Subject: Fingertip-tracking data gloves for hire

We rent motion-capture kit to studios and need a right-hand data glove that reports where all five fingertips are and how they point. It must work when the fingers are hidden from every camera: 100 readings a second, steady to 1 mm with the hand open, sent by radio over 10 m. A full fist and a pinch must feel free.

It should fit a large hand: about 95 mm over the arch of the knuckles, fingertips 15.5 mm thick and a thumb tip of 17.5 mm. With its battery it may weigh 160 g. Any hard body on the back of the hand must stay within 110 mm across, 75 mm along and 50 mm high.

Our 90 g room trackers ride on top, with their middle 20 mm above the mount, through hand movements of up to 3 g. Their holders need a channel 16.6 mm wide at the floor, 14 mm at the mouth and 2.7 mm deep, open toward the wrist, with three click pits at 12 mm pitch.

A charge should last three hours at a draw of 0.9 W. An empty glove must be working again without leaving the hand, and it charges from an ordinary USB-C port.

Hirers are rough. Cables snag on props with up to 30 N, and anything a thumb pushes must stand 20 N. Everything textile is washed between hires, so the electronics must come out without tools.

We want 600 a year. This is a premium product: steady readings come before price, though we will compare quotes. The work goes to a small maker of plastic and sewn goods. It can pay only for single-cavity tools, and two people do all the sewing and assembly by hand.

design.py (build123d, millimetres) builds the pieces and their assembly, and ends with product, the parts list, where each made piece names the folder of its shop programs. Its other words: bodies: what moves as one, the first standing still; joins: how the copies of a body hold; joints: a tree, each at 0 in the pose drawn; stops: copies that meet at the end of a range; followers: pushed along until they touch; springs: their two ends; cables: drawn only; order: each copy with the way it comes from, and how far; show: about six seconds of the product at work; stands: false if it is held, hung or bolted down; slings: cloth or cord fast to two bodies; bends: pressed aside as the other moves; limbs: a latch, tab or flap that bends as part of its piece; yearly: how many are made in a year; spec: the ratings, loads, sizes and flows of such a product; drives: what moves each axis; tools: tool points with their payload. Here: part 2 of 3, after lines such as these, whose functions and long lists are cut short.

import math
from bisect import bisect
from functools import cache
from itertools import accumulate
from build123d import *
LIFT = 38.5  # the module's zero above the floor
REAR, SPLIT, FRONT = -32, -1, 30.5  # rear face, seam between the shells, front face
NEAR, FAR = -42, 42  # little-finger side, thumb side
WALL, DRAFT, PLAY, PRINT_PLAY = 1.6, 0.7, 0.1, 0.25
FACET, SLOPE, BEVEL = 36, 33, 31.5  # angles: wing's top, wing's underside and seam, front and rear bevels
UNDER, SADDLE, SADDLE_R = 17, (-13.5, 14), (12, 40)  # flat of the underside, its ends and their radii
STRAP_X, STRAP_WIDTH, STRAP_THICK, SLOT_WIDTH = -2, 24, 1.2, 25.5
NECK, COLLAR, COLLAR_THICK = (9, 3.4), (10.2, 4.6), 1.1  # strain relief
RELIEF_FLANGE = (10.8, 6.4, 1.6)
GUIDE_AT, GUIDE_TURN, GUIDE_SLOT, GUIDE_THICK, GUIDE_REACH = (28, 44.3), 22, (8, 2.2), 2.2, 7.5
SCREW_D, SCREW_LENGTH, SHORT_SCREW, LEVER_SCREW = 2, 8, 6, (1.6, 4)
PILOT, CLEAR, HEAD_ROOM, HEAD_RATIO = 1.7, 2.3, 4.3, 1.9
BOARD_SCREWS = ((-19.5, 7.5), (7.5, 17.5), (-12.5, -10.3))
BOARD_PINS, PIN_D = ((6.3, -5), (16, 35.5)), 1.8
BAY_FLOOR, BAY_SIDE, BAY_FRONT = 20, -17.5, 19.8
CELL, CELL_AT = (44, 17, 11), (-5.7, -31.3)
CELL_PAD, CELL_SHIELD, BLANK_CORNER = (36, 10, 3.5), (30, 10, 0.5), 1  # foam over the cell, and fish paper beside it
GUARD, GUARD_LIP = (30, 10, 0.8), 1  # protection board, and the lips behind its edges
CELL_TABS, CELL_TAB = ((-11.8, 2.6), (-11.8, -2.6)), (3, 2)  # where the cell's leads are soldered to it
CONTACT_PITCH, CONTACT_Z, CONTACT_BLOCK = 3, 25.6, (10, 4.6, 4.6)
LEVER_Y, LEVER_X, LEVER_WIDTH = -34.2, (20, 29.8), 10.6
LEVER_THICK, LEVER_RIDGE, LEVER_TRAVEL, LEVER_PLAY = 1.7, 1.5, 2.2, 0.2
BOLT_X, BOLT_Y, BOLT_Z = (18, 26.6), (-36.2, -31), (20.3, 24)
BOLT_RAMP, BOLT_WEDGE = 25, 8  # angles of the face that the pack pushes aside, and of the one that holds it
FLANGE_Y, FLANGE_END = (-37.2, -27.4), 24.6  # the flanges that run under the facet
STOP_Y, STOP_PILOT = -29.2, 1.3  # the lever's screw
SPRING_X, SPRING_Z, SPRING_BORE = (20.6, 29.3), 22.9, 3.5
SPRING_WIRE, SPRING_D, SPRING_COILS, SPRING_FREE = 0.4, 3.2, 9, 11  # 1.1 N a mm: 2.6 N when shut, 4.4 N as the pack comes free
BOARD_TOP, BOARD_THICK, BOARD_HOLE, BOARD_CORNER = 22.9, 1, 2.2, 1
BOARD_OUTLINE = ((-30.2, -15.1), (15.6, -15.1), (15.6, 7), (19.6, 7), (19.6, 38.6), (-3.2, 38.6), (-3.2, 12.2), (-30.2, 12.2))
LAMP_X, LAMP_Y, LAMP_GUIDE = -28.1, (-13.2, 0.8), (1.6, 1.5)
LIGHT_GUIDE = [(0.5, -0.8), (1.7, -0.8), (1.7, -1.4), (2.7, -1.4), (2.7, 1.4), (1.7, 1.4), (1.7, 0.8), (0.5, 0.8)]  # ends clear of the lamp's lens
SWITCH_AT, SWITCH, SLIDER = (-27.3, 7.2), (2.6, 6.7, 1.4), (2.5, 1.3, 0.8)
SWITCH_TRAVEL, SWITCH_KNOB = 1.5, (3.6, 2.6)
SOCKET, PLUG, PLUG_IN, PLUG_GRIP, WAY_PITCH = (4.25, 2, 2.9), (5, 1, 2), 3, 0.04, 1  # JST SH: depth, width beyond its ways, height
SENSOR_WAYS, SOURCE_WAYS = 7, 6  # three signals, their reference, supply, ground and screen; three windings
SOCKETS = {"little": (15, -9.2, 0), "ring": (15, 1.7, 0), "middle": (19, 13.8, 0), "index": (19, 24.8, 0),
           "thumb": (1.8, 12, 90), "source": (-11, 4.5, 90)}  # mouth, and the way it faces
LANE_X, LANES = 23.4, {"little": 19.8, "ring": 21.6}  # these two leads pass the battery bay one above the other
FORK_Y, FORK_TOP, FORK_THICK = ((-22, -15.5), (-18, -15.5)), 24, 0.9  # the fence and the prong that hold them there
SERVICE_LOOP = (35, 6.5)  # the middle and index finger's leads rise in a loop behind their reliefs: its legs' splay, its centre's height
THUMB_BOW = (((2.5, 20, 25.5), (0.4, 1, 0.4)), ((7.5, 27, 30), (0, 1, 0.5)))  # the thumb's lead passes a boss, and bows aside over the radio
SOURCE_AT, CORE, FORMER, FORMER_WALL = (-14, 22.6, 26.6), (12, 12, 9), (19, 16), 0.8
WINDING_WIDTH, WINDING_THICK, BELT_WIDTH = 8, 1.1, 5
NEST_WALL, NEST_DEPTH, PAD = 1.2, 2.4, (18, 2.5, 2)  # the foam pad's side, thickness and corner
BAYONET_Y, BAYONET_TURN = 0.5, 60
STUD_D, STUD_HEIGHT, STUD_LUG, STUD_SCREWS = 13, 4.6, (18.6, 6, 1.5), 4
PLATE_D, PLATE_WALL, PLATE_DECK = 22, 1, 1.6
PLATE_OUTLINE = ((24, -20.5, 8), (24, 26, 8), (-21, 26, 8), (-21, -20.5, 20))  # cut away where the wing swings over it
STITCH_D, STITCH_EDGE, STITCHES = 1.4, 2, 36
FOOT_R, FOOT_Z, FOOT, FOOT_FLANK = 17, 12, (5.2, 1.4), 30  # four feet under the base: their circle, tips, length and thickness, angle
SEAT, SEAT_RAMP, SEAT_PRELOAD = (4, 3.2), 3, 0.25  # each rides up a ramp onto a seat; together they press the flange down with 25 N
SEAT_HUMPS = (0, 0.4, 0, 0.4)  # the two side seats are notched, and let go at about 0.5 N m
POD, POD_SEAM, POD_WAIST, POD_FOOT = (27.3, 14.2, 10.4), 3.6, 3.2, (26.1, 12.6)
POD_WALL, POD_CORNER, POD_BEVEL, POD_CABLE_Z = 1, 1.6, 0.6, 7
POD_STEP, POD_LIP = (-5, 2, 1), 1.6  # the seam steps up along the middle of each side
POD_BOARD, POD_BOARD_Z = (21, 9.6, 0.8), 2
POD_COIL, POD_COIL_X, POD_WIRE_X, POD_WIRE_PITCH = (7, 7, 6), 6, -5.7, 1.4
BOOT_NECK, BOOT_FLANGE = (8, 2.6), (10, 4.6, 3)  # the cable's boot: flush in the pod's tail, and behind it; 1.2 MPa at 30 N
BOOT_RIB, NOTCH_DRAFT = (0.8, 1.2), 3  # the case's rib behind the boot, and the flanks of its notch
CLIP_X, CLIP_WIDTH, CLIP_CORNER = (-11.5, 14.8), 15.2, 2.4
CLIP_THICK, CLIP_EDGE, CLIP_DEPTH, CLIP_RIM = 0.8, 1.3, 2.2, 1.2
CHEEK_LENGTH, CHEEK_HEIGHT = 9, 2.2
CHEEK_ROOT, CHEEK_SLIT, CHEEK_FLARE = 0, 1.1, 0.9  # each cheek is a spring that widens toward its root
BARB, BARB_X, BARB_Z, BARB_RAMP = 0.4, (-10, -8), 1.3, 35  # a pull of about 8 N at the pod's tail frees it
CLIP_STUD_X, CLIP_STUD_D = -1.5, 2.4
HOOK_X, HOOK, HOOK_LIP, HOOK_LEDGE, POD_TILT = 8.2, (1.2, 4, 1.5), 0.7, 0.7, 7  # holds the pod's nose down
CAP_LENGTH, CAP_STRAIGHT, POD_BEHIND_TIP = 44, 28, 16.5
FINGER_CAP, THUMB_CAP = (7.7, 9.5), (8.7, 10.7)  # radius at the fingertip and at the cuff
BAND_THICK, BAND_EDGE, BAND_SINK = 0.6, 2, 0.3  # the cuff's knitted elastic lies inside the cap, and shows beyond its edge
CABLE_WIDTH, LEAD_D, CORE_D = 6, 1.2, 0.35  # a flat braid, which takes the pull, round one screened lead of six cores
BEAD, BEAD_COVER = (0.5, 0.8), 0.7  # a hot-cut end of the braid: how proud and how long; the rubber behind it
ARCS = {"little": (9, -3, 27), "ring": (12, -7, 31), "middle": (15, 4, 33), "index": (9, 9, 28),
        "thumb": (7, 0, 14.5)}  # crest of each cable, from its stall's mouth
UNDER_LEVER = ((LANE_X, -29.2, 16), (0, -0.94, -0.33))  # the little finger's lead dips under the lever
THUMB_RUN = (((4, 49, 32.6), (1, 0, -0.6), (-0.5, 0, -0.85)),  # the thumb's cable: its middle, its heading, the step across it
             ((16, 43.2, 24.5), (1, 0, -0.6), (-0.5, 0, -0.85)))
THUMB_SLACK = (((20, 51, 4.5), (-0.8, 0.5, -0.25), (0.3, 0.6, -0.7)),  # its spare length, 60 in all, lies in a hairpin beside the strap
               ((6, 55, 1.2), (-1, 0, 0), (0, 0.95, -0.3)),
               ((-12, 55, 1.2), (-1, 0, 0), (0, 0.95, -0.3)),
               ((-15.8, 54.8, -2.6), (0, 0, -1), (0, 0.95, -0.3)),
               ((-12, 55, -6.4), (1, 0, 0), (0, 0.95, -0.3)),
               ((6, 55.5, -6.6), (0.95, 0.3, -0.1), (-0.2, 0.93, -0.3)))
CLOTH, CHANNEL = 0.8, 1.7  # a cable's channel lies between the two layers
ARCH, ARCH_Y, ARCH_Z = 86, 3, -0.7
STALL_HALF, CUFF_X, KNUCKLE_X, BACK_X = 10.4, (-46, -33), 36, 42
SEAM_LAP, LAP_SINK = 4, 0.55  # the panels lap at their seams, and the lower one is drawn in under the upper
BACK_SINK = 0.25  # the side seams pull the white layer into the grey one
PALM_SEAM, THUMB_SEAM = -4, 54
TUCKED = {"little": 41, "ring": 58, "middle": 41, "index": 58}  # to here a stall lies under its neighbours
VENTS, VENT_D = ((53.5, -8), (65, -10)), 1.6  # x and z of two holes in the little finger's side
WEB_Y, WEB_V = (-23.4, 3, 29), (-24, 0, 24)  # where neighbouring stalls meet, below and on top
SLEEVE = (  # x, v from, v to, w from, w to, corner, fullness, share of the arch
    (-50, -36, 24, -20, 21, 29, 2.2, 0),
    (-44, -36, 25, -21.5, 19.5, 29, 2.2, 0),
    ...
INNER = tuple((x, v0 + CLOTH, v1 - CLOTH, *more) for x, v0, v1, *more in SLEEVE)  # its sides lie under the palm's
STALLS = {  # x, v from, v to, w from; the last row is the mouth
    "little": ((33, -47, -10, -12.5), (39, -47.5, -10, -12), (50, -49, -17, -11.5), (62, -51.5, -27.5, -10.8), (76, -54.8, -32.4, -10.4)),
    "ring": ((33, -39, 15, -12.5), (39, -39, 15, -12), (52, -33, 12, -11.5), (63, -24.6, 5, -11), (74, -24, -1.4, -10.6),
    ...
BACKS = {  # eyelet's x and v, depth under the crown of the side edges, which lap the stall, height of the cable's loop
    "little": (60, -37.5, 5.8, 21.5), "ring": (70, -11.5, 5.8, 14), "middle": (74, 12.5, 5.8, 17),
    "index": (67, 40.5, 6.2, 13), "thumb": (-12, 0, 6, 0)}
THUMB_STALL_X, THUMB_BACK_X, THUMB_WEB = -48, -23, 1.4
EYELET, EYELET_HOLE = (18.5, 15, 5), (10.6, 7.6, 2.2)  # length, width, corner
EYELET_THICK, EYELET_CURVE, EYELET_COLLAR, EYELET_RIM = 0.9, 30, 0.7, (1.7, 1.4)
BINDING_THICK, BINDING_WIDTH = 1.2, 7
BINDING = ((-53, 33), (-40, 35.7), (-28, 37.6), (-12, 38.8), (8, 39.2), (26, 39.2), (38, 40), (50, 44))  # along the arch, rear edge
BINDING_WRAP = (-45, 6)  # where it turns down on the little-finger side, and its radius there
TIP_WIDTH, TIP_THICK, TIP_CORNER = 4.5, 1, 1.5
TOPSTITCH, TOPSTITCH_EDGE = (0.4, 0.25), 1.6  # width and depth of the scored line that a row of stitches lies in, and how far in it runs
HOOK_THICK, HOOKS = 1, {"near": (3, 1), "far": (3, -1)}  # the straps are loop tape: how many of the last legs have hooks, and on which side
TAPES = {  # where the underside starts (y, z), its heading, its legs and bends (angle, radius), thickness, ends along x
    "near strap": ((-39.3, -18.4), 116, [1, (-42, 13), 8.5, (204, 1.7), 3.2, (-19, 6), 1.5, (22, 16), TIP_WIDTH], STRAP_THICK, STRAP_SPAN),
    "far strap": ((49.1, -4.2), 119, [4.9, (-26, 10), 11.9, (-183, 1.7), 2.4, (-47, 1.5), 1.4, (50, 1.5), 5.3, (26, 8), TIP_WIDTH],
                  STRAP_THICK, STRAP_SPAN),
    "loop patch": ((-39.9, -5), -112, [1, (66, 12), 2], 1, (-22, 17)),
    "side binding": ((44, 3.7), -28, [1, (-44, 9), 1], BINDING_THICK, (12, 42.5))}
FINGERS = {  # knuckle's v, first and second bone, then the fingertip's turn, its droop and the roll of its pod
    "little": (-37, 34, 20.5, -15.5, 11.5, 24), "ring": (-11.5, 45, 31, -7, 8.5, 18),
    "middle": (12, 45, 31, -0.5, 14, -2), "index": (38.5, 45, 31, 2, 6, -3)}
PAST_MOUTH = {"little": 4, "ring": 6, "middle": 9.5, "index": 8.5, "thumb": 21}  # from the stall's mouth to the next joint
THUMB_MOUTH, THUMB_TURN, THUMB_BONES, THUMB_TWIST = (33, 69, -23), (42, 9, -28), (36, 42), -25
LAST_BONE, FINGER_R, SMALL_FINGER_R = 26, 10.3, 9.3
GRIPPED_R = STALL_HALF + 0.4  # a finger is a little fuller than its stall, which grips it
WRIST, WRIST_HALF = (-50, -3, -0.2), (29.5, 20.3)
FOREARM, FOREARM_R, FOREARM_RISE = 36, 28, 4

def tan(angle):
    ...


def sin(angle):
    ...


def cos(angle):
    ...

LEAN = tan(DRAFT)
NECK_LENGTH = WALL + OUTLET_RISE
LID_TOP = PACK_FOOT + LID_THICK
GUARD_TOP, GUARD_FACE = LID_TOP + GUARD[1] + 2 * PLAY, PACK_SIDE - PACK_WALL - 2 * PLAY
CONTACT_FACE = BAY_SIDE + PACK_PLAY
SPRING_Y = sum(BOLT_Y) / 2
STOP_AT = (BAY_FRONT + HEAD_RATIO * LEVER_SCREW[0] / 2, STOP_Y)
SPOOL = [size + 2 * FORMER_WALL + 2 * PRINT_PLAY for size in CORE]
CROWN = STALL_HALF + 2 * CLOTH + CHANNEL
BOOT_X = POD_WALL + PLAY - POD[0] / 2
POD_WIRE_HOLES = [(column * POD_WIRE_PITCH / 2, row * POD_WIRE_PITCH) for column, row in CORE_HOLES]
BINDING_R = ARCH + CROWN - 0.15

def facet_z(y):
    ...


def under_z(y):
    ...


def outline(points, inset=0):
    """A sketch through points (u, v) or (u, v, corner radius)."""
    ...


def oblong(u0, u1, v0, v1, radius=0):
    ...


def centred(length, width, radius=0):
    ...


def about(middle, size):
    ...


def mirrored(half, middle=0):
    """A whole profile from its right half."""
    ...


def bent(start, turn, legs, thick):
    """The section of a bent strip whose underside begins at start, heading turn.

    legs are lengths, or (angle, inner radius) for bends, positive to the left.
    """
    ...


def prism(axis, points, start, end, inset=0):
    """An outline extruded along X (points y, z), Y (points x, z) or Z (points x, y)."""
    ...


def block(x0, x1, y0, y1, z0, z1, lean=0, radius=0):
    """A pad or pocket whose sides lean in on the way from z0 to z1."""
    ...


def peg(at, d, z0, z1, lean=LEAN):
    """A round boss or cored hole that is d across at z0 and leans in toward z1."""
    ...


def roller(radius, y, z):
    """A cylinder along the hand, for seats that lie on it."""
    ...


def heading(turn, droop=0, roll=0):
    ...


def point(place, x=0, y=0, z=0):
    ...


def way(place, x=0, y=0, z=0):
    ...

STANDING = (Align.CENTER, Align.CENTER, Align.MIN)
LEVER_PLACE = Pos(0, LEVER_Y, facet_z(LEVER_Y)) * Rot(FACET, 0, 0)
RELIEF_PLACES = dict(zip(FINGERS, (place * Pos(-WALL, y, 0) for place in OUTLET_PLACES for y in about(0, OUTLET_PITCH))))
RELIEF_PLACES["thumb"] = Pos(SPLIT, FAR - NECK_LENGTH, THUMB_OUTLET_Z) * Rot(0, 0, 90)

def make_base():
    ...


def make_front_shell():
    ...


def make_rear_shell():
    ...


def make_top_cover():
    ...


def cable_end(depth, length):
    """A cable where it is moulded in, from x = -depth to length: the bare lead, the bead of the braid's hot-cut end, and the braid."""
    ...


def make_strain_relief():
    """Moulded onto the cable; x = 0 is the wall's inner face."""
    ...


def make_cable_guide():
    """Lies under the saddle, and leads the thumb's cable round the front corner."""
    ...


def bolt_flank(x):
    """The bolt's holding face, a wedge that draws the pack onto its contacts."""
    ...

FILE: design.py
def make_protection_board():
    with BuildPart() as board:
        with BuildSketch():
            RectangleRounded(GUARD[0], GUARD[1], BOARD_CORNER)
        extrude(amount=GUARD[2])
    return board.part


def make_battery_contacts():
    """Three spring pins, drawn as the pack presses them in."""
    with BuildPart() as contacts:
        Box(*CONTACT_BLOCK, align=(Align.CENTER, Align.MIN, Align.MIN))
        with BuildSketch(Plane.XZ):
            with Locations((0, CONTACT_Z - BOARD_TOP)), GridLocations(CONTACT_PITCH, 1, 3, 1):
                Circle(0.5)
        extrude(amount=CONTACT_FACE - GUARD_FACE)
    return contacts.part


# ---------------------------------------------------------------- lever and rear panel


def make_battery_lever():
    """A thumb piece on the wing's facet, and under it a bolt that slides in the facet's slot, held down by two flanges."""
    (x0, x1), top, ridge = LEVER_X, LEVER_THICK, LEVER_THICK + LEVER_RIDGE
    (tip, end), (near, far), (foot, crown) = BOLT_X, BOLT_Y, BOLT_Z
    profile = [(x0, 0), (x1, 0), (x1, ridge, 0.6), (x1 - 1.8, ridge, 0.6), (x1 - 3.2, top, 1.5), (x0, top)]
    under_facet = [(y, facet_z(y) - (WALL + LEVER_PLAY) / cos(FACET)) for y in FLANGE_Y]
    with BuildPart() as thumb_piece:
        extrude(Plane.XZ * outline(profile), amount=LEVER_WIDTH / 2, both=True)
        add(prism("Z", oblong(x0 - 3, x1, *about(0, LEVER_WIDTH), 0.8), -5, 5), mode=Mode.INTERSECT)
    with BuildPart() as lever:
        add(LEVER_PLACE * thumb_piece.part)
        with BuildSketch(Plane.YZ.offset(x0)):
            Polygon((near, foot), (far, foot), *((y, facet_z(y) + top / 2) for y in (far, near)), align=None)
        extrude(amount=end - x0)
        with BuildSketch(Plane.YZ.offset(BAY_FRONT + PLAY / 2)):  # the flanges
            Polygon(*((y, foot) for y in FLANGE_Y), *under_facet[::-1], align=None)
        extrude(amount=FLANGE_END - BAY_FRONT - PLAY / 2)
        with BuildSketch(Plane.XY.offset(foot)):  # the bolt's nose
            Polygon((x0, near), (x0, far), (tip, bolt_flank(tip)), (tip, near + (x0 - tip) / tan(BOLT_RAMP)), align=None)
        extrude(amount=crown - foot)
        with Locations(Pos(end, SPRING_Y, SPRING_Z) * Rot(0, 90, 0)):
            Hole(SPRING_BORE / 2, end - SPRING_X[0])
        with Locations(Pos(*STOP_AT, foot) * Rot(180, 0, 0)):
            Hole(STOP_PILOT / 2, LEVER_SCREW[1] + 0.6)
    return lever.part


def make_lever_spring():
    """Pushes the bolt into the pack."""
    with BuildPart() as spring:
        with BuildSketch():
            Circle(SPRING_D / 2)
            Circle(SPRING_D / 2 - SPRING_WIRE, mode=Mode.SUBTRACT)
        extrude(amount=SPRING_X[1] - SPRING_X[0])
    return spring.part


def make_switch():
    with BuildPart() as switch:
        Box(*SWITCH, align=STANDING)
        with Locations((-SWITCH[0] / 2, 0, SWITCH[2] / 2)):
            Box(2, SLIDER[1] + SWITCH_TRAVEL + PLAY, SLIDER[2] + PLAY, mode=Mode.SUBTRACT)
    return switch.part


def make_switch_slider():
    with BuildPart() as slider:
        with Locations((1 - SWITCH[0] / 2, 0, SWITCH[2] / 2)):
            Box(*SLIDER, align=(Align.MAX, Align.CENTER, Align.CENTER))
    return slider.part


def make_switch_cap():
    """From the switch's middle, on the board's top: a shutter behind the wall, a knob through it, a pocket for the slider."""
    wall, (width, height), face = REAR + WALL - SWITCH_AT[0] + PRINT_PLAY, SWITCH_KNOB, -SWITCH[0] / 2 - PRINT_PLAY
    with BuildPart() as cap:
        with BuildSketch(Plane.XY.offset(PLAY)):
            with Locations((face, 0)):
                Rectangle(face - wall, width + 2 * SWITCH_TRAVEL + 1, align=(Align.MAX, Align.CENTER))
        extrude(amount=height + 1.1)
        with BuildSketch(Plane.XY.offset(PLAY)):
            with Locations((face, 0)):
                RectangleRounded(face - wall + WALL + 0.75, width, 0.5, align=(Align.MAX, Align.CENTER))
        extrude(amount=height)
        Box(SLIDER[0] + 0.6, SLIDER[1] + 3 * PLAY, SWITCH[2], align=(Align.MAX, Align.CENTER, Align.MIN), mode=Mode.SUBTRACT)
    return cap.part


def make_light_guide():
    with BuildPart() as guide:
        with BuildSketch():
            Polygon(*LIGHT_GUIDE, align=None)
        extrude(amount=LAMP_GUIDE[1])
    return guide.part


# ---------------------------------------------------------------- board, field source and bayonet


def make_main_board():
    with BuildPart() as board:
        with BuildSketch() as shape:
            Polygon(*BOARD_OUTLINE, align=None)
            fillet(shape.vertices(), BOARD_CORNER)
        extrude(amount=BOARD_THICK)
        with Locations(*BOARD_SCREWS):
            Hole(BOARD_HOLE / 2)
        with Locations(*BOARD_PINS):
            Hole(PIN_D / 2 + PLAY)
    return board.part


BEHIND_MOUTH, OUT_OF_MOUTH = (Align.MAX, Align.CENTER, Align.CENTER), (Align.MIN, Align.CENTER, Align.CENTER)


def make_socket(ways):
    width = ways * WAY_PITCH
    with BuildPart() as socket:
        with Locations((0, 0, SOCKET[2] / 2)):
            Box(SOCKET[0], width + SOCKET[1], SOCKET[2], align=BEHIND_MOUTH)
            Box(PLUG_IN, width + PLUG[1] - PLUG_GRIP, PLUG[2], align=BEHIND_MOUTH, mode=Mode.SUBTRACT)
    return socket.part


def make_plug(ways):
    width = ways * WAY_PITCH
    with BuildPart() as plug:
        with Locations((0, 0, SOCKET[2] / 2)):
            Box(PLUG_IN, width + PLUG[1], PLUG[2], align=BEHIND_MOUTH)
            Box(PLUG[0] - PLUG_IN, width + SOCKET[1], SOCKET[2] - 2 * PLAY, align=OUT_OF_MOUTH)
    return plug.part


def make_ferrite_core():
    with BuildPart() as core:
        Box(*CORE)
    return core.part


def make_coil_former():
    """One of two like halves round the core; its corner blocks are the cheeks of all three windings."""
    cheek = (FORMER[0] - WINDING_WIDTH) / 2
    with BuildPart() as former:
        Box(SPOOL[0], SPOOL[1], SPOOL[2] / 2, align=STANDING)
        with BuildSketch(Plane.XY.offset(BELT_WIDTH / 2)):
            with GridLocations(FORMER[0] - cheek, FORMER[0] - cheek, 2, 2):
                RectangleRounded(cheek, cheek, 0.6)
        extrude(amount=(FORMER[1] - BELT_WIDTH) / 2)
        Box(CORE[0] + 2 * PRINT_PLAY, CORE[1] + 2 * PRINT_PLAY, CORE[2] / 2 + PLAY, align=STANDING, mode=Mode.SUBTRACT)
    return former.part


def winding(plane, a, b, width):
    with BuildPart() as coil:
        with BuildSketch(plane):
            RectangleRounded(a + 2 * WINDING_THICK, b + 2 * WINDING_THICK, WINDING_THICK)
            Rectangle(a, b, mode=Mode.SUBTRACT)
        extrude(amount=width / 2, both=True)
    return coil.part


def make_x_winding():
    return winding(Plane.YZ, SPOOL[1], SPOOL[2], WINDING_WIDTH)


def make_y_winding():
    return winding(Plane.XZ, SPOOL[0], SPOOL[2] + 2 * WINDING_THICK, WINDING_WIDTH)


def make_z_winding():
    return winding(Plane.XY, SPOOL[0] + 2 * WINDING_THICK, SPOOL[1] + 2 * WINDING_THICK, BELT_WIDTH)


def make_source_pad():
    with BuildPart() as pad:
        with BuildSketch():
            RectangleRounded(PAD[0], PAD[0], PAD[2])
        extrude(amount=PAD[1])
    return pad.part


def make_bayonet_stud():
    """Hangs under the base, from z = 0; both lugs have a ramp on each edge."""
    span, width, thick = STUD_LUG
    foot = Plane.XY.offset(-STUD_HEIGHT)
    with BuildPart() as hub:
        Cylinder(STUD_D / 2, STUD_HEIGHT, align=(Align.CENTER, Align.CENTER, Align.MAX))
        chamfer(hub.edges().sort_by(Axis.Z)[0], 0.6)
    with BuildPart() as stud:
        with BuildSketch(Plane.YZ):
            with Locations((0, -STUD_HEIGHT)):
                Polygon(*mirrored([(width / 2, 0), (width / 2, thick - 0.6), (width / 2 - 1.6, thick)]), align=None)
        extrude(amount=span, both=True)
        with BuildSketch(foot):
            Circle(span / 2)
        extrude(amount=STUD_HEIGHT, mode=Mode.INTERSECT)
        add(hub.part)
        with GridLocations(2 * STUD_SCREWS, 1, 2, 1):
            Hole(PILOT / 2)
    return stud.part


def foot_seat(hump):
    # A ramp and a seat for one of the base's feet, with a V notch if it has a hump
    (width, length), level, flank = SEAT, FOOT_Z + SEAT_PRELOAD, hump / tan(FOOT_FLANK)
    notch, start, root = [(flank, level + hump), (0, level), (-flank, level + hump)] if hump else [], -length / 2 - SEAT_RAMP, STALL_HALF - 2
    side = [(start, FOOT_Z - 0.6), (start, root), (length / 2, root), (length / 2, level + hump), *notch, (-length / 2, level + hump)]
    return prism("X", side, *about(FOOT_R, width))


def make_bayonet_plate():
    """Sewn to the glove through its flange. The lugs turn under its deck and pull on it, while the base's feet spring the flange down."""
    (span, width, thick), glove = STUD_LUG, last(INNER, CLOTH, 0, 0.2)
    deck, bore, eye = UNDER - STUD_HEIGHT + thick, span / 2 + 2 * PRINT_PLAY, STUD_D / 2 + PRINT_PLAY
    stitch_line = outline(PLATE_OUTLINE, STITCH_EDGE).outer_wire()
    stitches = [stitch_line @ (n / STITCHES) for n in range(STITCHES)]
    seats = [Pos(0, BAYONET_Y) * Rot(0, 0, 90 * n) * foot_seat(hump) for n, hump in enumerate(SEAT_HUMPS)]
    stitches = [at for at in stitches if all(seat.distance_to(at + Vector(0, 0, STALL_HALF)) > STITCH_D for seat in seats)]
    with BuildPart() as plate:
        add(last(INNER, CLOTH + PLATE_WALL))
        add(prism("Z", PLATE_OUTLINE, 0, UNDER), mode=Mode.INTERSECT)
        add(seats)
        with Locations((0, BAYONET_Y)):
            add(peg((0, 0), PLATE_D, 0, deck + PLATE_DECK, 0))
            add(peg((0, 0), 2 * bore, 0, deck, 0), mode=Mode.SUBTRACT)
            with PolarLocations(0, 2):  # an end stop ahead of each lug
                add(block(eye + 0.5, bore + 0.2, width / 2 + PRINT_PLAY, width / 2 + WALL, deck, UNDER - STUD_HEIGHT))
        add(glove, mode=Mode.SUBTRACT)
        with BuildSketch():
            with Locations((0, BAYONET_Y)):  # keyhole
                Rectangle(2 * span, width + 3 * PRINT_PLAY, rotation=-BAYONET_TURN)
                Circle(bore, mode=Mode.INTERSECT)
                Circle(eye)
            with Locations(*stitches):
                Circle(STITCH_D / 2)
        extrude(amount=UNDER, mode=Mode.SUBTRACT)
    return plate.part


# ---------------------------------------------------------------- pods, clips and caps


def pod_step():
    """All below the pod's seam."""
    (x0, x1, rise), z = POD_STEP, POD_SEAM
    seam = [(20, z), (x1 + 1.5 * rise, z), (x1, z + rise), (x0, z + rise), (x0 - 1.5 * rise, z), (-20, z)]
    return prism("Y", [(-20, -1), (20, -1), *seam], -10, 10)


def pod_room():
    x, y = POD[0] / 2 - POD_WALL, POD[1] / 2 - POD_WALL
    return block(-x, x, -y, y, POD_SEAM, POD[2] - POD_WALL, LEAN, POD_CORNER - POD_WALL)


def boot_notch(top=POD_CABLE_Z + BOOT_NECK[1] / 2):
    # The notch in the case's tail, open to the rim; up to the boot's neck, the floor's tongue that closes it
    half = [(BOOT_NECK[0] / 2 + (POD_CABLE_Z + BOOT_NECK[1] / 2 - z) * tan(NOTCH_DRAFT), z) for z in (POD_SEAM, top)]
    return prism("X", mirrored(half), -POD[0], BOOT_X)


def boot_tongue():
    return boot_notch(POD_CABLE_Z - BOOT_NECK[1] / 2)


def make_pod_boot():
    """Moulded onto the cable, and shut in between case and floor: it takes pull and flexing off the solder. x = 0 is its flange's face."""
    with BuildPart() as boot:
        with BuildSketch(Plane.YZ):
            Rectangle(*BOOT_NECK)
        extrude(amount=POD_WALL + PLAY / 2)
        with BuildSketch(Plane.YZ):
            RectangleRounded(*BOOT_FLANGE[:2], 0.6)
        extrude(amount=-BOOT_FLANGE[2])
        add(cable_end(BOOT_FLANGE[2], 2 * BOOT_FLANGE[2]), mode=Mode.SUBTRACT)
    return boot.part


def make_pod_case():
    with BuildPart() as case:
        with BuildSketch(Plane.XY.offset(POD_SEAM)):
            RectangleRounded(POD[0], POD[1], POD_CORNER)
        extrude(amount=POD[2] - POD_SEAM, taper=DRAFT)
        chamfer(case.edges().group_by(Axis.Z)[-1], POD_BEVEL)
        add([pod_room(), pod_step(), boot_notch()], mode=Mode.SUBTRACT)
        rib, ceiling = BOOT_X + BOOT_FLANGE[2] + PLAY, POD[2] - POD_WALL
        add(block(rib, rib + BOOT_RIB[0], *about(0, BOOT_NECK[0]), ceiling, ceiling - BOOT_RIB[1], LEAN))
    return case.part


def pod_floor_pockets():
    # The board's seat, the room over it, a trough for the ends of the cores, the boot's seat, and a stepped hole for the clip's hook
    x, y, across = POD_BOARD[0] / 2 + PLAY, POD_BOARD[1] / 2 + PLAY, about(0, HOOK[1] + 2 * PLAY)
    return [block(-x, x, -y, y, POD_BOARD_Z, 9, -LEAN, BOARD_CORNER),
            block(-x - 1.1, x + 1.1, -y - 0.2, y + 0.2, POD_SEAM - 0.3, 9, -LEAN, BOARD_CORNER),
            block(*about(POD_WIRE_X, 2.5 * POD_WIRE_PITCH), *about(0, 3.5 * POD_WIRE_PITCH), POD_BOARD_Z - 1.2, 3),
            block(BOOT_X, BOOT_X + BOOT_FLANGE[2], *about(0, BOOT_FLANGE[0] + 3 * PLAY), POD_CABLE_Z - BOOT_FLANGE[1] / 2, 9),
            block(HOOK_X - HOOK_LIP - 0.4, x - PLAY, *across, HOOK_LEDGE, 3), block(HOOK_X - PLAY, x - PLAY, *across, -1, 3)]


def make_pod_floor():
    (length, width, height), end, side = POD, POD_FOOT[0] / 2, POD_FOOT[1] / 2
    groove, lip = side - BARB - PLAY, POD_WALL + PLAY
    with BuildPart() as floor:
        with BuildSketch():
            RectangleRounded(length, width, POD_CORNER)
        extrude(amount=height)
        add(pod_step() + boot_tongue(), mode=Mode.INTERSECT)
        with BuildSketch(Plane.YZ):  # a groove along each side takes the clip's barb
            flank = [(side, 0), (side, BARB_Z - (side - groove) * tan(BARB_RAMP)), (groove, BARB_Z), (groove, CHEEK_HEIGHT + PLAY),
                     (width / 2, POD_WAIST), (width / 2, height)]
            Polygon(*mirrored(flank), align=None)
        extrude(amount=length, both=True, mode=Mode.INTERSECT)
        with BuildSketch(Plane.XZ):  # relieved under the nose, so that the pod tilts about the hook
            ends = mirrored([(end, CLIP_RIM), (length / 2, POD_WAIST), (length / 2, height)])
            Polygon((-end, 0), (HOOK_X, 0), (end, (end - HOOK_X) * tan(POD_TILT)), *ends, align=None)
        extrude(amount=width, both=True, mode=Mode.INTERSECT)
        with BuildSketch(Plane.XY.offset(POD_SEAM)):  # lip that locates the case
            RectangleRounded(length - 2 * lip, width - 2 * lip, POD_CORNER - lip)
        extrude(amount=POD_LIP)
        add(pod_floor_pockets(), mode=Mode.SUBTRACT)
        add(peg((CLIP_STUD_X, 0), CLIP_STUD_D + 2 * PLAY, 0, 0.7, 0.2), mode=Mode.SUBTRACT)
    return floor.part


def make_pod_board():
    with BuildPart() as board:
        with BuildSketch():
            RectangleRounded(POD_BOARD[0], POD_BOARD[1], BOARD_CORNER)
        extrude(amount=POD_BOARD[2])
    return board.part


def make_receiver_coil():
    length, width, height = POD_COIL
    with BuildPart() as coil:
        Box(*POD_COIL, align=STANDING)
        with BuildSketch(Plane.XY.offset(height)):  # the windings cross between four corner posts
            Rectangle(length - 3, width)
            Rectangle(length, width - 3)
        extrude(amount=-0.4, mode=Mode.SUBTRACT)
    return coil.part


def clip_windows():
    """The slits that free the two spring cheeks; they and a window open the mould under the barbs and the hook."""
    inner = POD_FOOT[1] / 2 + PLAY
    edge = [(CLIP_X[0] - 1, inner), (BARB_X[1], inner), (CHEEK_ROOT, inner - CHEEK_FLARE, 0.4)]
    slit = [*edge, *((x, y - CHEEK_SLIT, *corner) for x, y, *corner in edge[::-1])]
    slits = [prism("Z", [(x, side * y, *corner) for x, y, *corner in slit], -4, BARB_Z + PLAY) for side in (-1, 1)]
    return [*slits, block(HOOK_X - 1.1, HOOK_X, *about(0, HOOK[1]), -4, HOOK_LEDGE + PLAY)]


def make_fingertip_clip():
    """z = 0 carries the pod; the saddle below lies on the cap. The pod's nose is hooked on, and its tail pressed between the cheeks."""
    (x0, x1), inner, outer, saddle = CLIP_X, POD_FOOT[1] / 2 + PLAY, CLIP_WIDTH / 2, FINGER_CAP[0] + CLOTH
    tip, end, catch = inner - BARB - PLAY, x0 + CHEEK_LENGTH, BARB_Z - PLAY * tan(BARB_RAMP)
    cheek = [(x0, 0), (end + 1.5, 0), (end - 2, CHEEK_HEIGHT, 2), (x0 + 1.5, CHEEK_HEIGHT, 1.5)]
    barb = [(inner, catch - (inner - tip) * tan(BARB_RAMP)), (tip, catch), (tip, catch + 0.2), (inner, CHEEK_HEIGHT - PLAY)]
    lip, under_lip, hook_back = HOOK_X - HOOK_LIP, HOOK_LEDGE + PLAY, HOOK_X + HOOK[0]
    hook = [(HOOK_X, 0), (hook_back, 0), (hook_back, HOOK[2]), (lip, HOOK[2]), (lip, under_lip), (HOOK_X, under_lip)]
    with BuildPart() as clip:
        with BuildSketch(Plane.YZ.offset(x0)):
            Polygon(*mirrored([(inner, -CLIP_DEPTH), (outer, -CLIP_EDGE), (outer, 0)]), align=None)
        extrude(amount=x1 - x0)
        extrude(outline([(x0, -outer), (x1, -outer, CLIP_CORNER), (x1, outer, CLIP_CORNER), (x0, outer)]), amount=CLIP_DEPTH, both=True,
                mode=Mode.INTERSECT)
        add([roller(saddle, 0, -saddle - CLIP_THICK), *clip_windows()], mode=Mode.SUBTRACT)
        add(block(POD_FOOT[0] / 2 + PLAY, x1 - PLAY, -4.5, 4.5, 0, CLIP_RIM - 0.3))  # end stop
        for side in (-1, 1):
            add(prism("Y", cheek, side * inner, side * outer))
            add(prism("X", [(side * y, z) for y, z in barb], *BARB_X))
        add(prism("Y", hook, *about(0, HOOK[1])))
        add(peg((CLIP_STUD_X, 0), CLIP_STUD_D, 0, 0.6, 0.2))  # keeps the pod from sliding off the hook
    return clip.part


def cap_size(name):
    return THUMB_CAP if name == "thumb" else FINGER_CAP


def fingertip(size, grow, start):
    """A cap's last, along x with the fingertip at 0."""
    pad, r, flare = size[0], size[0] + grow, (size[1] - size[0]) / (CAP_LENGTH - CAP_STRAIGHT)
    with BuildPart() as tip:
        with BuildSketch():
            with BuildLine():
                Polyline((grow, 0), (start, 0), (start, r - (start + CAP_STRAIGHT) * flare), (-CAP_STRAIGHT, r), (-pad, r))
                RadiusArc((-pad, r), (grow, 0), r)
            make_face()
        revolve(axis=Axis.X)
    return tip.part


def make_cap(size):
    with BuildPart() as cap:
        add(fingertip(size, CLOTH, BAND_EDGE - CAP_LENGTH))
        add(fingertip(size, 0, -CAP_LENGTH), mode=Mode.SUBTRACT)
    return cap.part


def make_cap_band(size):
    with BuildPart() as band:
        add(fingertip(size, BAND_THICK - BAND_SINK, -CAP_LENGTH))
        add(fingertip(size, -BAND_SINK, -CAP_LENGTH - 1), mode=Mode.SUBTRACT)
        split(bisect_by=Plane.YZ.offset(BAND_EDGE + SEAM_LAP - CAP_LENGTH), keep=Keep.BOTTOM)
    return band.part


# ---------------------------------------------------------------- the glove's lasts


def on_arch(x, v, w=0, share=1):
    """A point v along the arch of the knuckles and w out from it; with share 0 the arch is flat."""
    radius = ARCH / max(share, 1e-4)
    return Vector(x, ARCH_Y + (radius + w) * math.sin(v / radius), ARCH_Z - radius + (radius + w) * math.cos(v / radius))


def arch_place(x, v, w=0):
    return Pos(on_arch(x, v, w)) * Rot(-math.degrees(v / ARCH), 0, 0)


def between(rows, count):
    """Rows at even steps, on curves that pass through the given ones and never overshoot them."""
    rates = [[(q - p) / (b[0] - a[0]) for p, q in zip(a, b)] for a, b in zip(rows, rows[1:])]
    means = [[2 * p * q / (p + q) if p * q > 0 else 0 for p, q in zip(a, b)] for a, b in zip(rates, rates[1:])]
    slopes, out = [rates[0], *means, rates[-1]], []
    for i in range(count):
        x = rows[0][0] + (rows[-1][0] - rows[0][0]) * i / (count - 1)
        k = min(bisect([row[0] for row in rows], x) - 1, len(rows) - 2)
        h = rows[k + 1][0] - rows[k][0]
        t = (x - rows[k][0]) / h
        out.append([(1 + 2 * t) * (1 - t) ** 2 * a + t * (1 - t) ** 2 * h * p + t * t * (3 - 2 * t) * b + t * t * (t - 1) * h * q
                    for a, b, p, q in zip(rows[k], rows[k + 1], slopes[k], slopes[k + 1])])
    return out


def section(x, v0, v1, w0, w1, corner, fullness, share, count=40):
    """Points round one section, each with its height from -1 to 1: flat above and below, with full round sides."""
    flat, fine = max((v1 - v0) / 2 - corner, 0), []
    for k in range(241):
        c, s = cos(1.5 * k - 90 + 0.01), sin(1.5 * k - 90 + 0.01)
        u, h = (math.copysign(abs(value) ** (2 / fullness), value) for value in (c, s))
        fine.append(Vector(math.copysign(flat, c) + u * ((v1 - v0) / 2 - flat), h * (w1 - w0) / 2))
    fine = [Vector(0, (w0 - w1) / 2), *fine[:-1], Vector(0, (w0 - w1) / 2)]
    run = [0, *accumulate((b - a).length for a, b in zip(fine, fine[1:]))]
    spots = [(bisect(run, s := run[-1] * k / count) - 1, s) for k in range(count)]
    spots = [fine[i] + (fine[i + 1] - fine[i]) * ((s - run[i]) / (run[i + 1] - run[i])) for i, s in spots]
    return [(on_arch(x, (v0 + v1) / 2 + p.X, (w0 + w1) / 2 + p.Y, share), 2 * p.Y / (w1 - w0)) for p in spots]

@cache
def last(rows, grow=0, lift=0, past=0, tucked=-99):
    """A smooth solid through rows, grown all round by grow and on its crown by lift, and drawn in behind x = tucked; past draws out both ends."""
    rings = [section(*row) for row in between(rows, 14 if len(rows) > 2 else 2)]
    wires = []
    for i, ring in enumerate(rings):
        before, after, points = rings[max(i - 1, 0)], rings[min(i + 1, len(rings) - 1)], []
        for k, (at, height) in enumerate(ring):
            out = (ring[(k + 1) % len(ring)][0] - ring[k - 1][0]).cross(Vector(1, 0, 0)).normalized()
            run = after[k][0] - before[k][0]
            shift = Vector(past * ((i == len(rings) - 1) - (i == 0)), 0, 0)
            more = grow * math.hypot(1, run.dot(out) / run.X) + lift * max(height, 0) ** 12 - LAP_SINK * (at.X < tucked)
            points.append(at + shift + out * more)
        wires.append(Wire([Edge.make_spline(points, periodic=True, parameters=list(range(len(points) + 1)))]))
    return Solid.make_loft(wires)


def cloth(rows, grow=0, thick=CLOTH, tucked=-99):
    """Cloth stretched over a last."""
    return last(rows, grow + thick, 0, 0, tucked) - last(rows, grow, 0, 0.2, tucked)


def stall_rows(name):
    """A stall's rows in full, with a run-out past its mouth."""
    x, v0, v1, w0 = STALLS[name][-1]
    return tuple((*row, STALL_HALF, 15 if name == "thumb" else 11, 3, 1) for row in (*STALLS[name], (x + 3, v0, v1, w0)))


def mouth(name):
    """The middle of a stall's mouth, with z toward its crown."""
    if name == "thumb":
        return Pos(THUMB_MOUTH) * heading(*THUMB_TURN)
    x, v0, v1, _ = STALLS[name][-1]
    return arch_place(x, (v0 + v1) / 2)


THUMB_PLACE = mouth("thumb") * Pos(0, -ARCH_Y, -ARCH_Z)


def blend(body, branch, radius):
    """Two lasts in one, with a fillet where they meet: cloth doesn't lie in a sharp crease."""
    both = body + branch
    crease = [edge for edge in both.edges() if all(part.shells()[0].distance_to(edge @ 0.4) < 0.01 for part in (body, branch))]
    return both.fillet(radius, crease)


def palm_last(grow):
    """The hand with the ball of the thumb."""
    past = 0 if grow else 0.2
    thumb = THUMB_PLACE * last(stall_rows("thumb"), CLOTH - PLAY + grow, 0, past)
    return blend(last(SLEEVE, grow, 0, past), thumb, THUMB_WEB - grow)


SLEEVE_X = (CUFF_X[1] - SEAM_LAP, KNUCKLE_X + SEAM_LAP)  # palm and inner layer run under the cuff and over the stalls


def make_glove_palm():
    with BuildPart() as palm:
        add(palm_last(CLOTH))
        add(block(*SLEEVE_X, -70, THUMB_SEAM, -70, PALM_SEAM + SEAM_LAP), mode=Mode.INTERSECT)
        add(palm_last(0), mode=Mode.SUBTRACT)
    return palm.part


def make_inner_layer():
    with BuildPart() as layer:
        add(cloth(INNER))
        add(block(*SLEEVE_X, -70, 70, PALM_SEAM, 40), mode=Mode.INTERSECT)
    return layer.part


def make_cuff():
    with BuildPart() as cuff:
        add(cloth(SLEEVE, LAP_SINK, BINDING_THICK))
        add(block(*CUFF_X, -70, 70, -70, 70), mode=Mode.INTERSECT)
    return cuff.part


def make_stall(name):
    """The grey tube round a finger, with a hot-cut mouth; behind the web it opens into its neighbours, and laps them."""
    rows = stall_rows(name)
    k, sides = list(BACKS).index(name), (-90, *WEB_Y, 90)
    start, y0, y1 = (THUMB_STALL_X, -90, 90) if name == "thumb" else (KNUCKLE_X, *sides[k:k + 2])
    with BuildPart() as stall:
        add(cloth(rows, tucked=TUCKED.get(name, -99)))
        add(block(start, rows[-2][0], y0 - SEAM_LAP / 2, y1 + SEAM_LAP / 2, -70, 70), mode=Mode.INTERSECT)
        if name == "little":
            with BuildSketch(Plane.XZ.offset(-NEAR)):
                with Locations(*VENTS):
                    Circle(VENT_D / 2)
            extrude(amount=20, mode=Mode.SUBTRACT)
    return stall.part


def eyelet_place(name):
    x, v, *_ = BACKS[name]
    return mouth(name) * Pos(x, 0, CROWN) if name == "thumb" else arch_place(x, v, CROWN)


def collar(grow):
    """The outline of the cloth's collar inside an eyelet."""
    length, width, corner = EYELET_HOLE
    return centred(length + 0.4 + 2 * grow, width + 0.4 + 2 * grow, corner + 0.2 + grow)


def back_last(name, grow):
    """The last of a stall's white back, seen from its eyelet, with the post that opens the eyelet's hole."""
    place = eyelet_place(name).inverse() * (THUMB_PLACE if name == "thumb" else Location())
    finger = last(stall_rows(name), CLOTH - BACK_SINK + grow, CHANNEL + BACK_SINK, 0 if grow else 0.2)
    return [place * finger, prism("Z", collar(grow), -5, 5 - grow)]


def make_back(name):
    """The white layer over a finger; the cable runs under it."""
    x, v, depth, _ = BACKS[name]
    k, sides = list(BACKS).index(name), (-70, *WEB_V, 70)
    webs = [(ARCH + CROWN) * math.sin((side - v) / ARCH) for side in sides[k:k + 2]]
    start, y0, y1 = (THUMB_BACK_X, -30, 30) if name == "thumb" else (BACK_X, *webs)
    with BuildPart() as back:
        add(back_last(name, CLOTH))
        add(block(start - x, stall_rows(name)[-2][0] - x, y0, y1, -depth, EYELET_COLLAR), mode=Mode.INTERSECT)
        add(back_last(name, 0), mode=Mode.SUBTRACT)
    return back.part


def eyelet_seat(rise=0):
    return roller(EYELET_CURVE + rise, 0, -EYELET_CURVE)


def eyelet_groove():
    return prism("Z", collar(CLOTH), -3, EYELET_COLLAR)


def make_eyelet():
    (length, width, corner), (rim, height) = EYELET_HOLE, EYELET_RIM
    with BuildPart() as eyelet:
        with BuildSketch():
            RectangleRounded(*EYELET)
        extrude(amount=3, both=True)
        add(eyelet_seat(EYELET_THICK), mode=Mode.INTERSECT)
        with BuildSketch(Plane.XY.offset(height)):
            RectangleRounded(length + 2 * rim, width + 2 * rim, corner + rim)
        extrude(amount=-height - 0.5)
        fillet(eyelet.edges().group_by(Axis.Z)[-1], 0.45)
        add([eyelet_seat(), eyelet_groove()], mode=Mode.SUBTRACT)
        with BuildSketch():
            RectangleRounded(*EYELET_HOLE)
        extrude(amount=3, both=True, mode=Mode.SUBTRACT)
    return eyelet.part


# ---------------------------------------------------------------- flat-cut tapes


def binding_frame(s):
    """The underside of the binding, s along it from the top of the arch: a point and the way out."""
    knee, radius = BINDING_WRAP
    on_top, round_side = max(s, knee) / BINDING_R, min(s - knee, 0) / radius
    spoke, out = (Vector(0, math.sin(angle), math.cos(angle)) for angle in (on_top, on_top + round_side))
    return Vector(0, ARCH_Y, ARCH_Z - ARCH) + spoke * (BINDING_R - radius) + out * radius, out


def binding_edges(count):
    """Its rear and front edge at even steps; it widens by 2 toward the little finger."""
    return [(s, x, x + BINDING_WIDTH + 2 * max(-s - 30, 0) / 22) for s, x in between(BINDING, count)]


def topstitch_lines(x0, x1):
    return x0 + TOPSTITCH_EDGE, x1 - TOPSTITCH_EDGE


def make_binding():
    width, depth = TOPSTITCH
    with BuildPart() as binding:
        for s, x0, x1 in binding_edges(48):
            at, out = binding_frame(s)
            with BuildSketch(Plane(at, x_dir=(1, 0, 0), z_dir=Vector(1, 0, 0).cross(out))):
                with Locations((x0, 0)):
                    Rectangle(x1 - x0, BINDING_THICK, align=(Align.MIN, Align.MIN))
                with Locations(*((x, BINDING_THICK) for x in topstitch_lines(x0, x1))):
                    Rectangle(width, 2 * depth, mode=Mode.SUBTRACT)
        loft()
    return binding.part


def tape_place(name, count=None):
    """Where a tape's underside is after so many legs, and its heading."""
    (y, z), turn, legs, thick, _ = TAPES[name]
    for leg in legs[:count]:
        if isinstance(leg, tuple):
            reach = leg[1] + thick if leg[0] > 0 else -leg[1]
            y, z, turn = y + reach * (sin(turn + leg[0]) - sin(turn)), z - reach * (cos(turn + leg[0]) - cos(turn)), turn + leg[0]
        else:
            y, z = y + leg * cos(turn), z + leg * sin(turn)
    return y, z, turn


def tape_end(name):
    """The end of a strap: x along the hand, y out of the end, z through the tape from its underside."""
    y, z, turn = tape_place(name)
    return Pos(STRAP_X, y, z) * Rot(turn, 0, 0)


def beside(name, count, side, thick):
    """A tape that lies on the last legs of another: on its top (1) or its underside (-1)."""
    _, _, legs, own, span = TAPES[name]
    (y, z, turn), shift = tape_place(name, -count), own if side > 0 else -thick
    legs = [(leg[0], leg[1] + (own if leg[0] * side < 0 else -thick)) if isinstance(leg, tuple) else leg for leg in legs[-count:]]
    return (y - shift * sin(turn), z + shift * cos(turn)), turn, legs, thick, span


TAPES.update({f"{end} hook tape": beside(f"{end} strap", *where, HOOK_THICK) for end, where in HOOKS.items()})


def make_tape(name):
    start, turn, legs, thick, (x0, x1) = TAPES[name]
    with BuildPart() as tape:
        extrude(Plane.YZ.offset(x0) * bent(start, turn, legs, thick), amount=x1 - x0, dir=(1, 0, 0))
        if name == "near strap":
            width, depth = TOPSTITCH
            skin = bent(start, turn, [(leg[0], leg[1] + (thick - depth) * (leg[0] > 0)) if isinstance(leg, tuple) else leg for leg in legs], depth)
            for x in topstitch_lines(x0, x1):
                extrude(Plane.YZ.offset(x - width / 2) * skin, amount=width, dir=(1, 0, 0), mode=Mode.SUBTRACT)
    return tape.part


def make_strap_tip():
    with BuildPart() as tip:
        with BuildSketch():
            RectangleRounded(STRAP_WIDTH, TIP_WIDTH, TIP_CORNER)
        extrude(amount=TIP_THICK)
    return tip.part


# ---------------------------------------------------------------- the wearer's hand, which moves the pods


@cache
def skeleton(name):
    """The three joints of a digit, each with x along the bone that follows it."""
    if name == "thumb":
        end = mouth(name) * Pos(PAST_MOUTH[name], 0, 0)
        return end * Pos(-sum(THUMB_BONES), 0, 0), end * Pos(-THUMB_BONES[1], 0, 0), end
    v, first, second, turn, droop, roll = FINGERS[name]
    centre = mouth(name).position
    ahead = (centre - on_arch(centre.X + PAST_MOUTH[name] - first, v)).normalized()
    joint = centre + ahead * PAST_MOUTH[name]
    knuckle = Pos(joint - ahead * first) * heading(math.degrees(math.atan2(ahead.Y, ahead.X)), -math.degrees(math.asin(ahead.Z)))
    middle = Pos(joint) * heading(turn, droop)
    return knuckle, middle, middle * Pos(second, 0, 0) * Rot(roll, 0, 0)


def tip_place(name):
    return skeleton(name)[2] * Pos(LAST_BONE, 0, 0)


def pod_place(name):
    return tip_place(name) * Pos(-POD_BEHIND_TIP, 0, cap_size(name)[0] + CLOTH + CLIP_THICK)


def make_bone(length, radius, waist, next_radius, ball=True):
    """A ball or a socket at its joint, a shaft, and a socket for the next ball; waist holds (x, radius) on the way."""
    rim = length - next_radius * sin(10), next_radius * cos(10)
    start = (0, radius) if ball else (radius * sin(10), radius * cos(10))
    with BuildPart() as bone:
        with BuildSketch():
            with BuildLine():
                RadiusArc((-radius if ball else radius, 0), start, radius if ball else -radius)
                Polyline(start, *waist, (rim[0], next_radius), rim)
                RadiusArc(rim, (length - next_radius, 0), -next_radius)
                Line((length - next_radius, 0), (-radius if ball else radius, 0))
            make_face()
        revolve(axis=Axis.X)
    return bone.part


def make_first_bone(name):
    length, joint = FINGERS[name][1], SMALL_FINGER_R if name == "little" else FINGER_R
    return make_bone(length, FINGER_R, [(length - 16, GRIPPED_R), (length - 3, GRIPPED_R)], joint, ball=False)


def capped_bone(length, radius, size):
    cuff, straight = length + LAST_BONE - CAP_LENGTH, length + LAST_BONE - CAP_STRAIGHT
    return make_bone(length, radius, [(cuff, size[1] - PLAY), (straight, size[0])], size[0])


def make_knuckle():
    with BuildPart() as knuckle:
        Sphere(FINGER_R, rotation=(90, 0, 0))
    return knuckle.part


def make_last_bone(size):
    r = size[0]
    with BuildPart() as bone:
        with BuildSketch():
            with BuildLine():  # the pad is a little fuller than the cap, which grips it
                RadiusArc((-r, 0), (0, r), r)
                Polyline((0, r), (3, r + PLAY), (LAST_BONE - r - 3, r + PLAY), (LAST_BONE - r, r))
                RadiusArc((LAST_BONE - r, r), (LAST_BONE, 0), r)
                Line((LAST_BONE, 0), (-r, 0))
            make_face()
        revolve(axis=Axis.X)
    return bone.part


def make_hand():
    with BuildPart() as hand:
        add(last(INNER, -0.1))
        add(block(WRIST[0] + 0.5, KNUCKLE_X - 1, -70, 70, -70, 70), mode=Mode.INTERSECT)
        add(Pos(WRIST) * make_wrist(), mode=Mode.SUBTRACT)
        thumb = THUMB_PLACE * last(stall_rows("thumb"), CLOTH + 0.3)
        add(thumb & mouth("thumb") * block(THUMB_STALL_X - 0.5, 9, -40, 40, -40, 40), mode=Mode.SUBTRACT)
        add(skeleton("thumb")[0] * Solid.make_cylinder(FINGER_R + 0.5, 30, Plane.YZ), mode=Mode.SUBTRACT)
        add(skeleton("thumb")[0] * Solid.make_sphere(FINGER_R), mode=Mode.SUBTRACT)
        for name in FINGERS:
            knuckle = skeleton(name)[0].position
            add(Solid.make_cylinder(5, knuckle.X - KNUCKLE_X + 4, Plane((KNUCKLE_X - 6, knuckle.Y, knuckle.Z), z_dir=(1, 0, 0))))
            add(Pos(knuckle) * Solid.make_sphere(FINGER_R), mode=Mode.SUBTRACT)
    return hand.part


def make_wrist():
    with BuildPart() as ball:
        with BuildSketch():
            Ellipse(WRIST_HALF[1] - 0.5, WRIST_HALF[0] - 0.5)
            split(bisect_by=Plane.YZ)
        revolve(axis=Axis.Y)
    return ball.part


ARM_PLACE = Pos(WRIST) * heading(0, FOREARM_RISE)


def make_forearm():
    with BuildPart() as forearm:
        for x, half in ((-0.5, WRIST_HALF), (-FOREARM / 2, (WRIST_HALF[0], WRIST_HALF[1] + 3)), (-FOREARM, (FOREARM_R, FOREARM_R))):
            with BuildSketch(Plane.YZ.offset(x)):
                Ellipse(half[0] + 0.01, half[1])
        loft()
        add(make_wrist(), mode=Mode.SUBTRACT)
    return forearm.part


def make_arm():
    with BuildPart() as arm:
        with BuildSketch(Plane.YZ.offset(-FOREARM)):
            Circle(FOREARM_R)
        extrude(amount=-6)
    return arm.part


# ---------------------------------------------------------------- places and cables

UP, FLIP = Pos(0, 0, LIFT), Rot(180, 0, 0)
DIGITS = list(BACKS)
LONG_FINGERS = DIGITS[1:4]
SOCKET_PLACES = {name: Pos(x, y, BOARD_TOP) * Rot(0, 0, turn) for name, (x, y, turn) in SOCKETS.items()}
GUARD_PLACE = Pos(SPLIT, GUARD_FACE, GUARD_TOP - GUARD[1] / 2) * Rot(90, 0, 0)
CELL_PLACE = Pos(*CELL_AT, LID_TOP + CELL[2] / 2)
SWITCH_PLACE, SWITCH_ON = Pos(*SWITCH_AT, BOARD_TOP), Pos(0, SWITCH_TRAVEL / 2, 0)
SHIELD_PLACE = Pos(SPLIT, CELL_AT[1] + CELL[1] / 2, CELL_PLACE.position.Z) * Rot(-90, 0, 0)
SPRING_PLACE = Pos(SPRING_X[0], SPRING_Y, SPRING_Z) * Rot(0, 90, 0)
BAYONET_PLACE = Pos(0, BAYONET_Y, UNDER)
BOOT_PLACE = Pos(BOOT_X, 0, POD_CABLE_Z) * Rot(0, 0, 180)
BEND, TUCK = 3.2 * LEAD_D, 2.2  # radii; the two cables on the wing tuck in closer, under the binding
IN_CHANNEL = -CLOTH - CHANNEL / 2  # a cable's middle, under the crown of the white layer
ACROSS = [core - 2.5 for core in range(6)]  # the ends of three windings, side by side


def spot(p):
    return [round(v, 2) for v in Vector(p) + Vector(0, 0, LIFT)]


def arrow(v):
    return [round(c, 4) for c in Vector(v).normalized()]


def station(body, place, x=0, z=0, climb=0):
    """Where a flat cable passes: its middle, its heading, and the step from its middle to the strand at its edge."""
    return body, point(place, x, 0, z), way(place, cos(climb), 0, sin(climb)), way(place, y=1) * (CABLE_WIDTH - LEAD_D) / 2


def waypoint(at, ahead, across=(0, 0, 0)):
    return "hand", Vector(at), Vector(ahead), Vector(across) * (CABLE_WIDTH - LEAD_D) / 2


def service_loop(start, end):
    """A drop-shaped loop that stands across the short way from a plug to its relief."""
    (splay, high), middle = SERVICE_LOOP, (start + end) / 2
    legs = [waypoint(at + Vector(-side * BEND, side * BEND * sin(splay), BEND * cos(splay)), (0, -sin(splay), -side * cos(splay)))
            for at, side in ((start, -1), (end, 1))]
    skew = (legs[0][1] - middle).X
    ring = [waypoint(middle + Vector(skew * cos(a), -BEND * cos(a), high + BEND * sin(a)), (-skew * sin(a), BEND * sin(a), BEND * cos(a)))
            for a in (30, 90, 150)]
    return [legs[0], *ring, legs[1]]


def through_module(name):
    """The bare lead, from the plug to the strain relief: 30 or more, to crimp it and plug it in, and slack, so that no pull reaches the plug."""
    plug = station("hand", SOCKET_PLACES[name], PLUG[0] - PLUG_IN, SOCKET[2] / 2)
    flange = station("hand", RELIEF_PLACES[name], -RELIEF_FLANGE[2])
    if name == "thumb":
        return [plug, *(waypoint(*row) for row in THUMB_BOW), flange]
    if name not in LANES:
        return [plug, *service_loop(plug[1], flange[1]), flange]
    lane = [waypoint((LANE_X, y, LANES[name]), (0, -1, 0)) for y in (FORK_Y[1][1], FORK_Y[1][0] - 1.5)]
    if name == "little":
        return [plug, *lane, waypoint(*UNDER_LEVER), flange]
    return [plug, waypoint((LANE_X, SOCKETS["little"][1], plug[1].Z), (0, -1, -0.1)), *lane, flange]


def through_relief(name):
    return [station("hand", RELIEF_PLACES[name], x) for x in (BEAD_COVER - RELIEF_FLANGE[2], NECK_LENGTH + COLLAR_THICK)]


def down_to_finger(name):
    """Down the front face, and in under the binding."""
    bend = TUCK if name in LANES else BEND
    relief, reach = RELIEF_PLACES[name], NECK_LENGTH + COLLAR_THICK + bend
    drop = point(relief, reach, 0, -bend)
    v = ARCH * math.atan2(drop.Y - ARCH_Y, drop.Z - ARCH_Z + ARCH)
    v += max(min(BACKS[name][1] - v, 4), -4)
    return [station("hand", relief, reach, -bend, -90), station("hand", arch_place(drop.X + bend, v, CROWN), 0, IN_CHANNEL)]


def down_to_thumb():
    """Along the far wall, through the cable guide, and in under the thumb's white layer."""
    slot = Pos(*GUIDE_AT, under_z(GUIDE_AT[1]) - GUIDE_THICK / 2) * Rot(0, 0, GUIDE_TURN + 90)
    wall, slack = ([waypoint(*row) for row in rows] for rows in (THUMB_RUN, THUMB_SLACK))
    return [*wall, station("hand", slot, 0, 3, -90), station("hand", slot, 0, -1.5, -90), *slack,
            station("hand", mouth("thumb"), THUMB_BACK_X - 1, CROWN + IN_CHANNEL)]


def slack_loop(name, body):
    """Out of the eyelet and back into it."""
    high, gap = BACKS[name][3], LEAD_D / 2 + PLAY
    belly = max(BEND + 0.6, high / 4)
    rise = [(gap + BEND, IN_CHANNEL, 0), (gap, IN_CHANNEL + BEND, 90), (belly, high - belly, 90)]
    path = [*((-x, z, climb) for x, z, climb in rise), (0, high, 0), *((x, z, -climb) for x, z, climb in rise[::-1])]
    return [station(body, eyelet_place(name), *row) for row in (path if high else [(0, IN_CHANNEL)])]


def over_finger(name, body):
    """From the stall's mouth in an arc into the pod's boot."""
    (ahead, aside, crest), tip, pod = ARCS[name], f"{name} 3", pod_place(name)
    return [station(body, mouth(name), 0, CROWN + IN_CHANNEL),
            station(f"{name} 2", mouth(name) * Pos(ahead, aside, 0), 0, crest),
            station(tip, pod, -POD[0] / 2 - 1.5, POD_CABLE_Z),
            station(tip, pod, BOOT_X + BOOT_FLANGE[2] - BEAD_COVER, POD_CABLE_Z)]


def gloved(name):
    """The bone that carries a stall's mouth."""
    return f"{name} {2 if name == 'thumb' else 1}"


def strand(d, finish, path, aside=0):
    return {"d": d, "finish": finish, "through": [[body, spot(at + step * aside), arrow(ahead)] for body, at, ahead, step in path]}


def sensor_cable(name):
    """The lead, the braid on each side of it, and the six cores, each from its way in the plug to its hole in the pod's board."""
    tip, pod, plug = f"{name} 3", pod_place(name), SOCKET_PLACES[name]
    down = down_to_thumb() if name == "thumb" else down_to_finger(name)
    braided = through_relief(name) + down + slack_loop(name, gloved(name)) + over_finger(name, gloved(name))
    screened = [*through_module(name), *braided, station(tip, pod, BOOT_X + BOOT_FLANGE[2], POD_CABLE_Z)]
    cores = [[station("hand", plug * Pos(0, n * WAY_PITCH, 0), PLUG[0] - PLUG_IN, SOCKET[2] / 2), *screened[1:],
              station(tip, pod * Pos(x, y, 0), POD_WIRE_X, POD_BOARD_Z + POD_BOARD[2], -90)] for n, (x, y) in enumerate(POD_WIRE_HOLES, -3)]
    return [strand(LEAD_D, "black fabric", screened), *(strand(LEAD_D, "black fabric", braided, k) for k in (-1, -0.5, 0.5, 1)),
            *(strand(CORE_D, "black plastic", path) for path in cores)]


def lead(d, finish, body, *path):
    return {"d": d, "finish": finish, "through": [[body, spot(at), arrow(ahead)] for at, ahead in path]}


def source_leads():
    """Two to each winding."""
    (x, y, z), side = SOURCE_AT, SPOOL[1] / 2
    ends = [(y - side - WINDING_THICK, z + 4), (y - WINDING_WIDTH / 2, z + SPOOL[2] / 2 + 1.6), (y - side - 2 * WINDING_THICK, z)]
    starts = [point(SOCKET_PLACES["source"], PLUG[0] - PLUG_IN, k * WAY_PITCH, SOCKET[2] / 2) for k in ACROSS]
    return [lead(0.5, "copper", "hand", (starts[n], (0, 1, 0)), ((x - k * WAY_PITCH, *ends[n // 2]), (0, 1, 0))) for n, k in enumerate(ACROSS)]


def cell_leads():
    """From the cell's rear end, along its shield and onto the protection board."""
    end, lane = CELL_AT[0] - CELL[0] / 2, CELL_AT[1] + CELL[1] / 2 + CELL_SHIELD[2] + 0.35
    tabs = [point(GUARD_PLACE, x, y, GUARD[2]) for x, y in CELL_TABS]
    return [lead(0.7, finish, "battery", ((end, lane - 5, at.Z), (-1, 0, 0)), ((end - 1.8, lane - 2.5, at.Z), (0, 1, 0)),
                 ((end + 1, lane, at.Z), (1, 0, 0)), ((at.X - 2, lane, at.Z), (1, 0, 0)), (at, (0, 1, 0)))
            for at, finish in zip(tabs, ("red plastic", "black plastic"))]


def make_screw(d, length):
    rim = HEAD_RATIO * d / 2
    with BuildPart() as screw:
        with BuildSketch(Plane.XZ):
            Polygon((0, -length), (d / 2, -length), (d / 2, 0), (rim, 0), (rim, 0.45 * d), (0.7 * d, 0.8 * d), (0, 0.8 * d), align=None)
        revolve()
    return screw.part


if __name__ == "__main__":
    long_screw, short_screw, lever_screw = make_screw(SCREW_D, SCREW_LENGTH), make_screw(SCREW_D, SHORT_SCREW), make_screw(*LEVER_SCREW)
    relief, guide, former = make_strain_relief(), make_light_guide(), make_coil_former()
    socket, plug = make_socket(SENSOR_WAYS), make_plug(SENSOR_WAYS)
    pod_case, pod_floor, pod_board, coil = make_pod_case(), make_pod_floor(), make_pod_board(), make_receiver_coil()
    boot, clip, cap, band = make_pod_boot(), make_fingertip_clip(), make_cap(FINGER_CAP), make_cap_band(FINGER_CAP)
    eyelet, strap_tip = make_eyelet(), make_strap_tip()
    knuckle, first_bone, last_bone = make_knuckle(), make_first_bone("ring"), make_last_bone(FINGER_CAP)
    second_bone = capped_bone(FINGERS["ring"][2], FINGER_R, FINGER_CAP)
    assembly = Compound(children=[
        UP * make_base(),  # Base-1
        UP * make_front_shell(),  # Front shell-1
        UP * make_rear_shell(),  # Rear shell-1
        UP * make_top_cover(),  # Top cover-1
        UP * make_cable_guide(),  # Cable guide-1
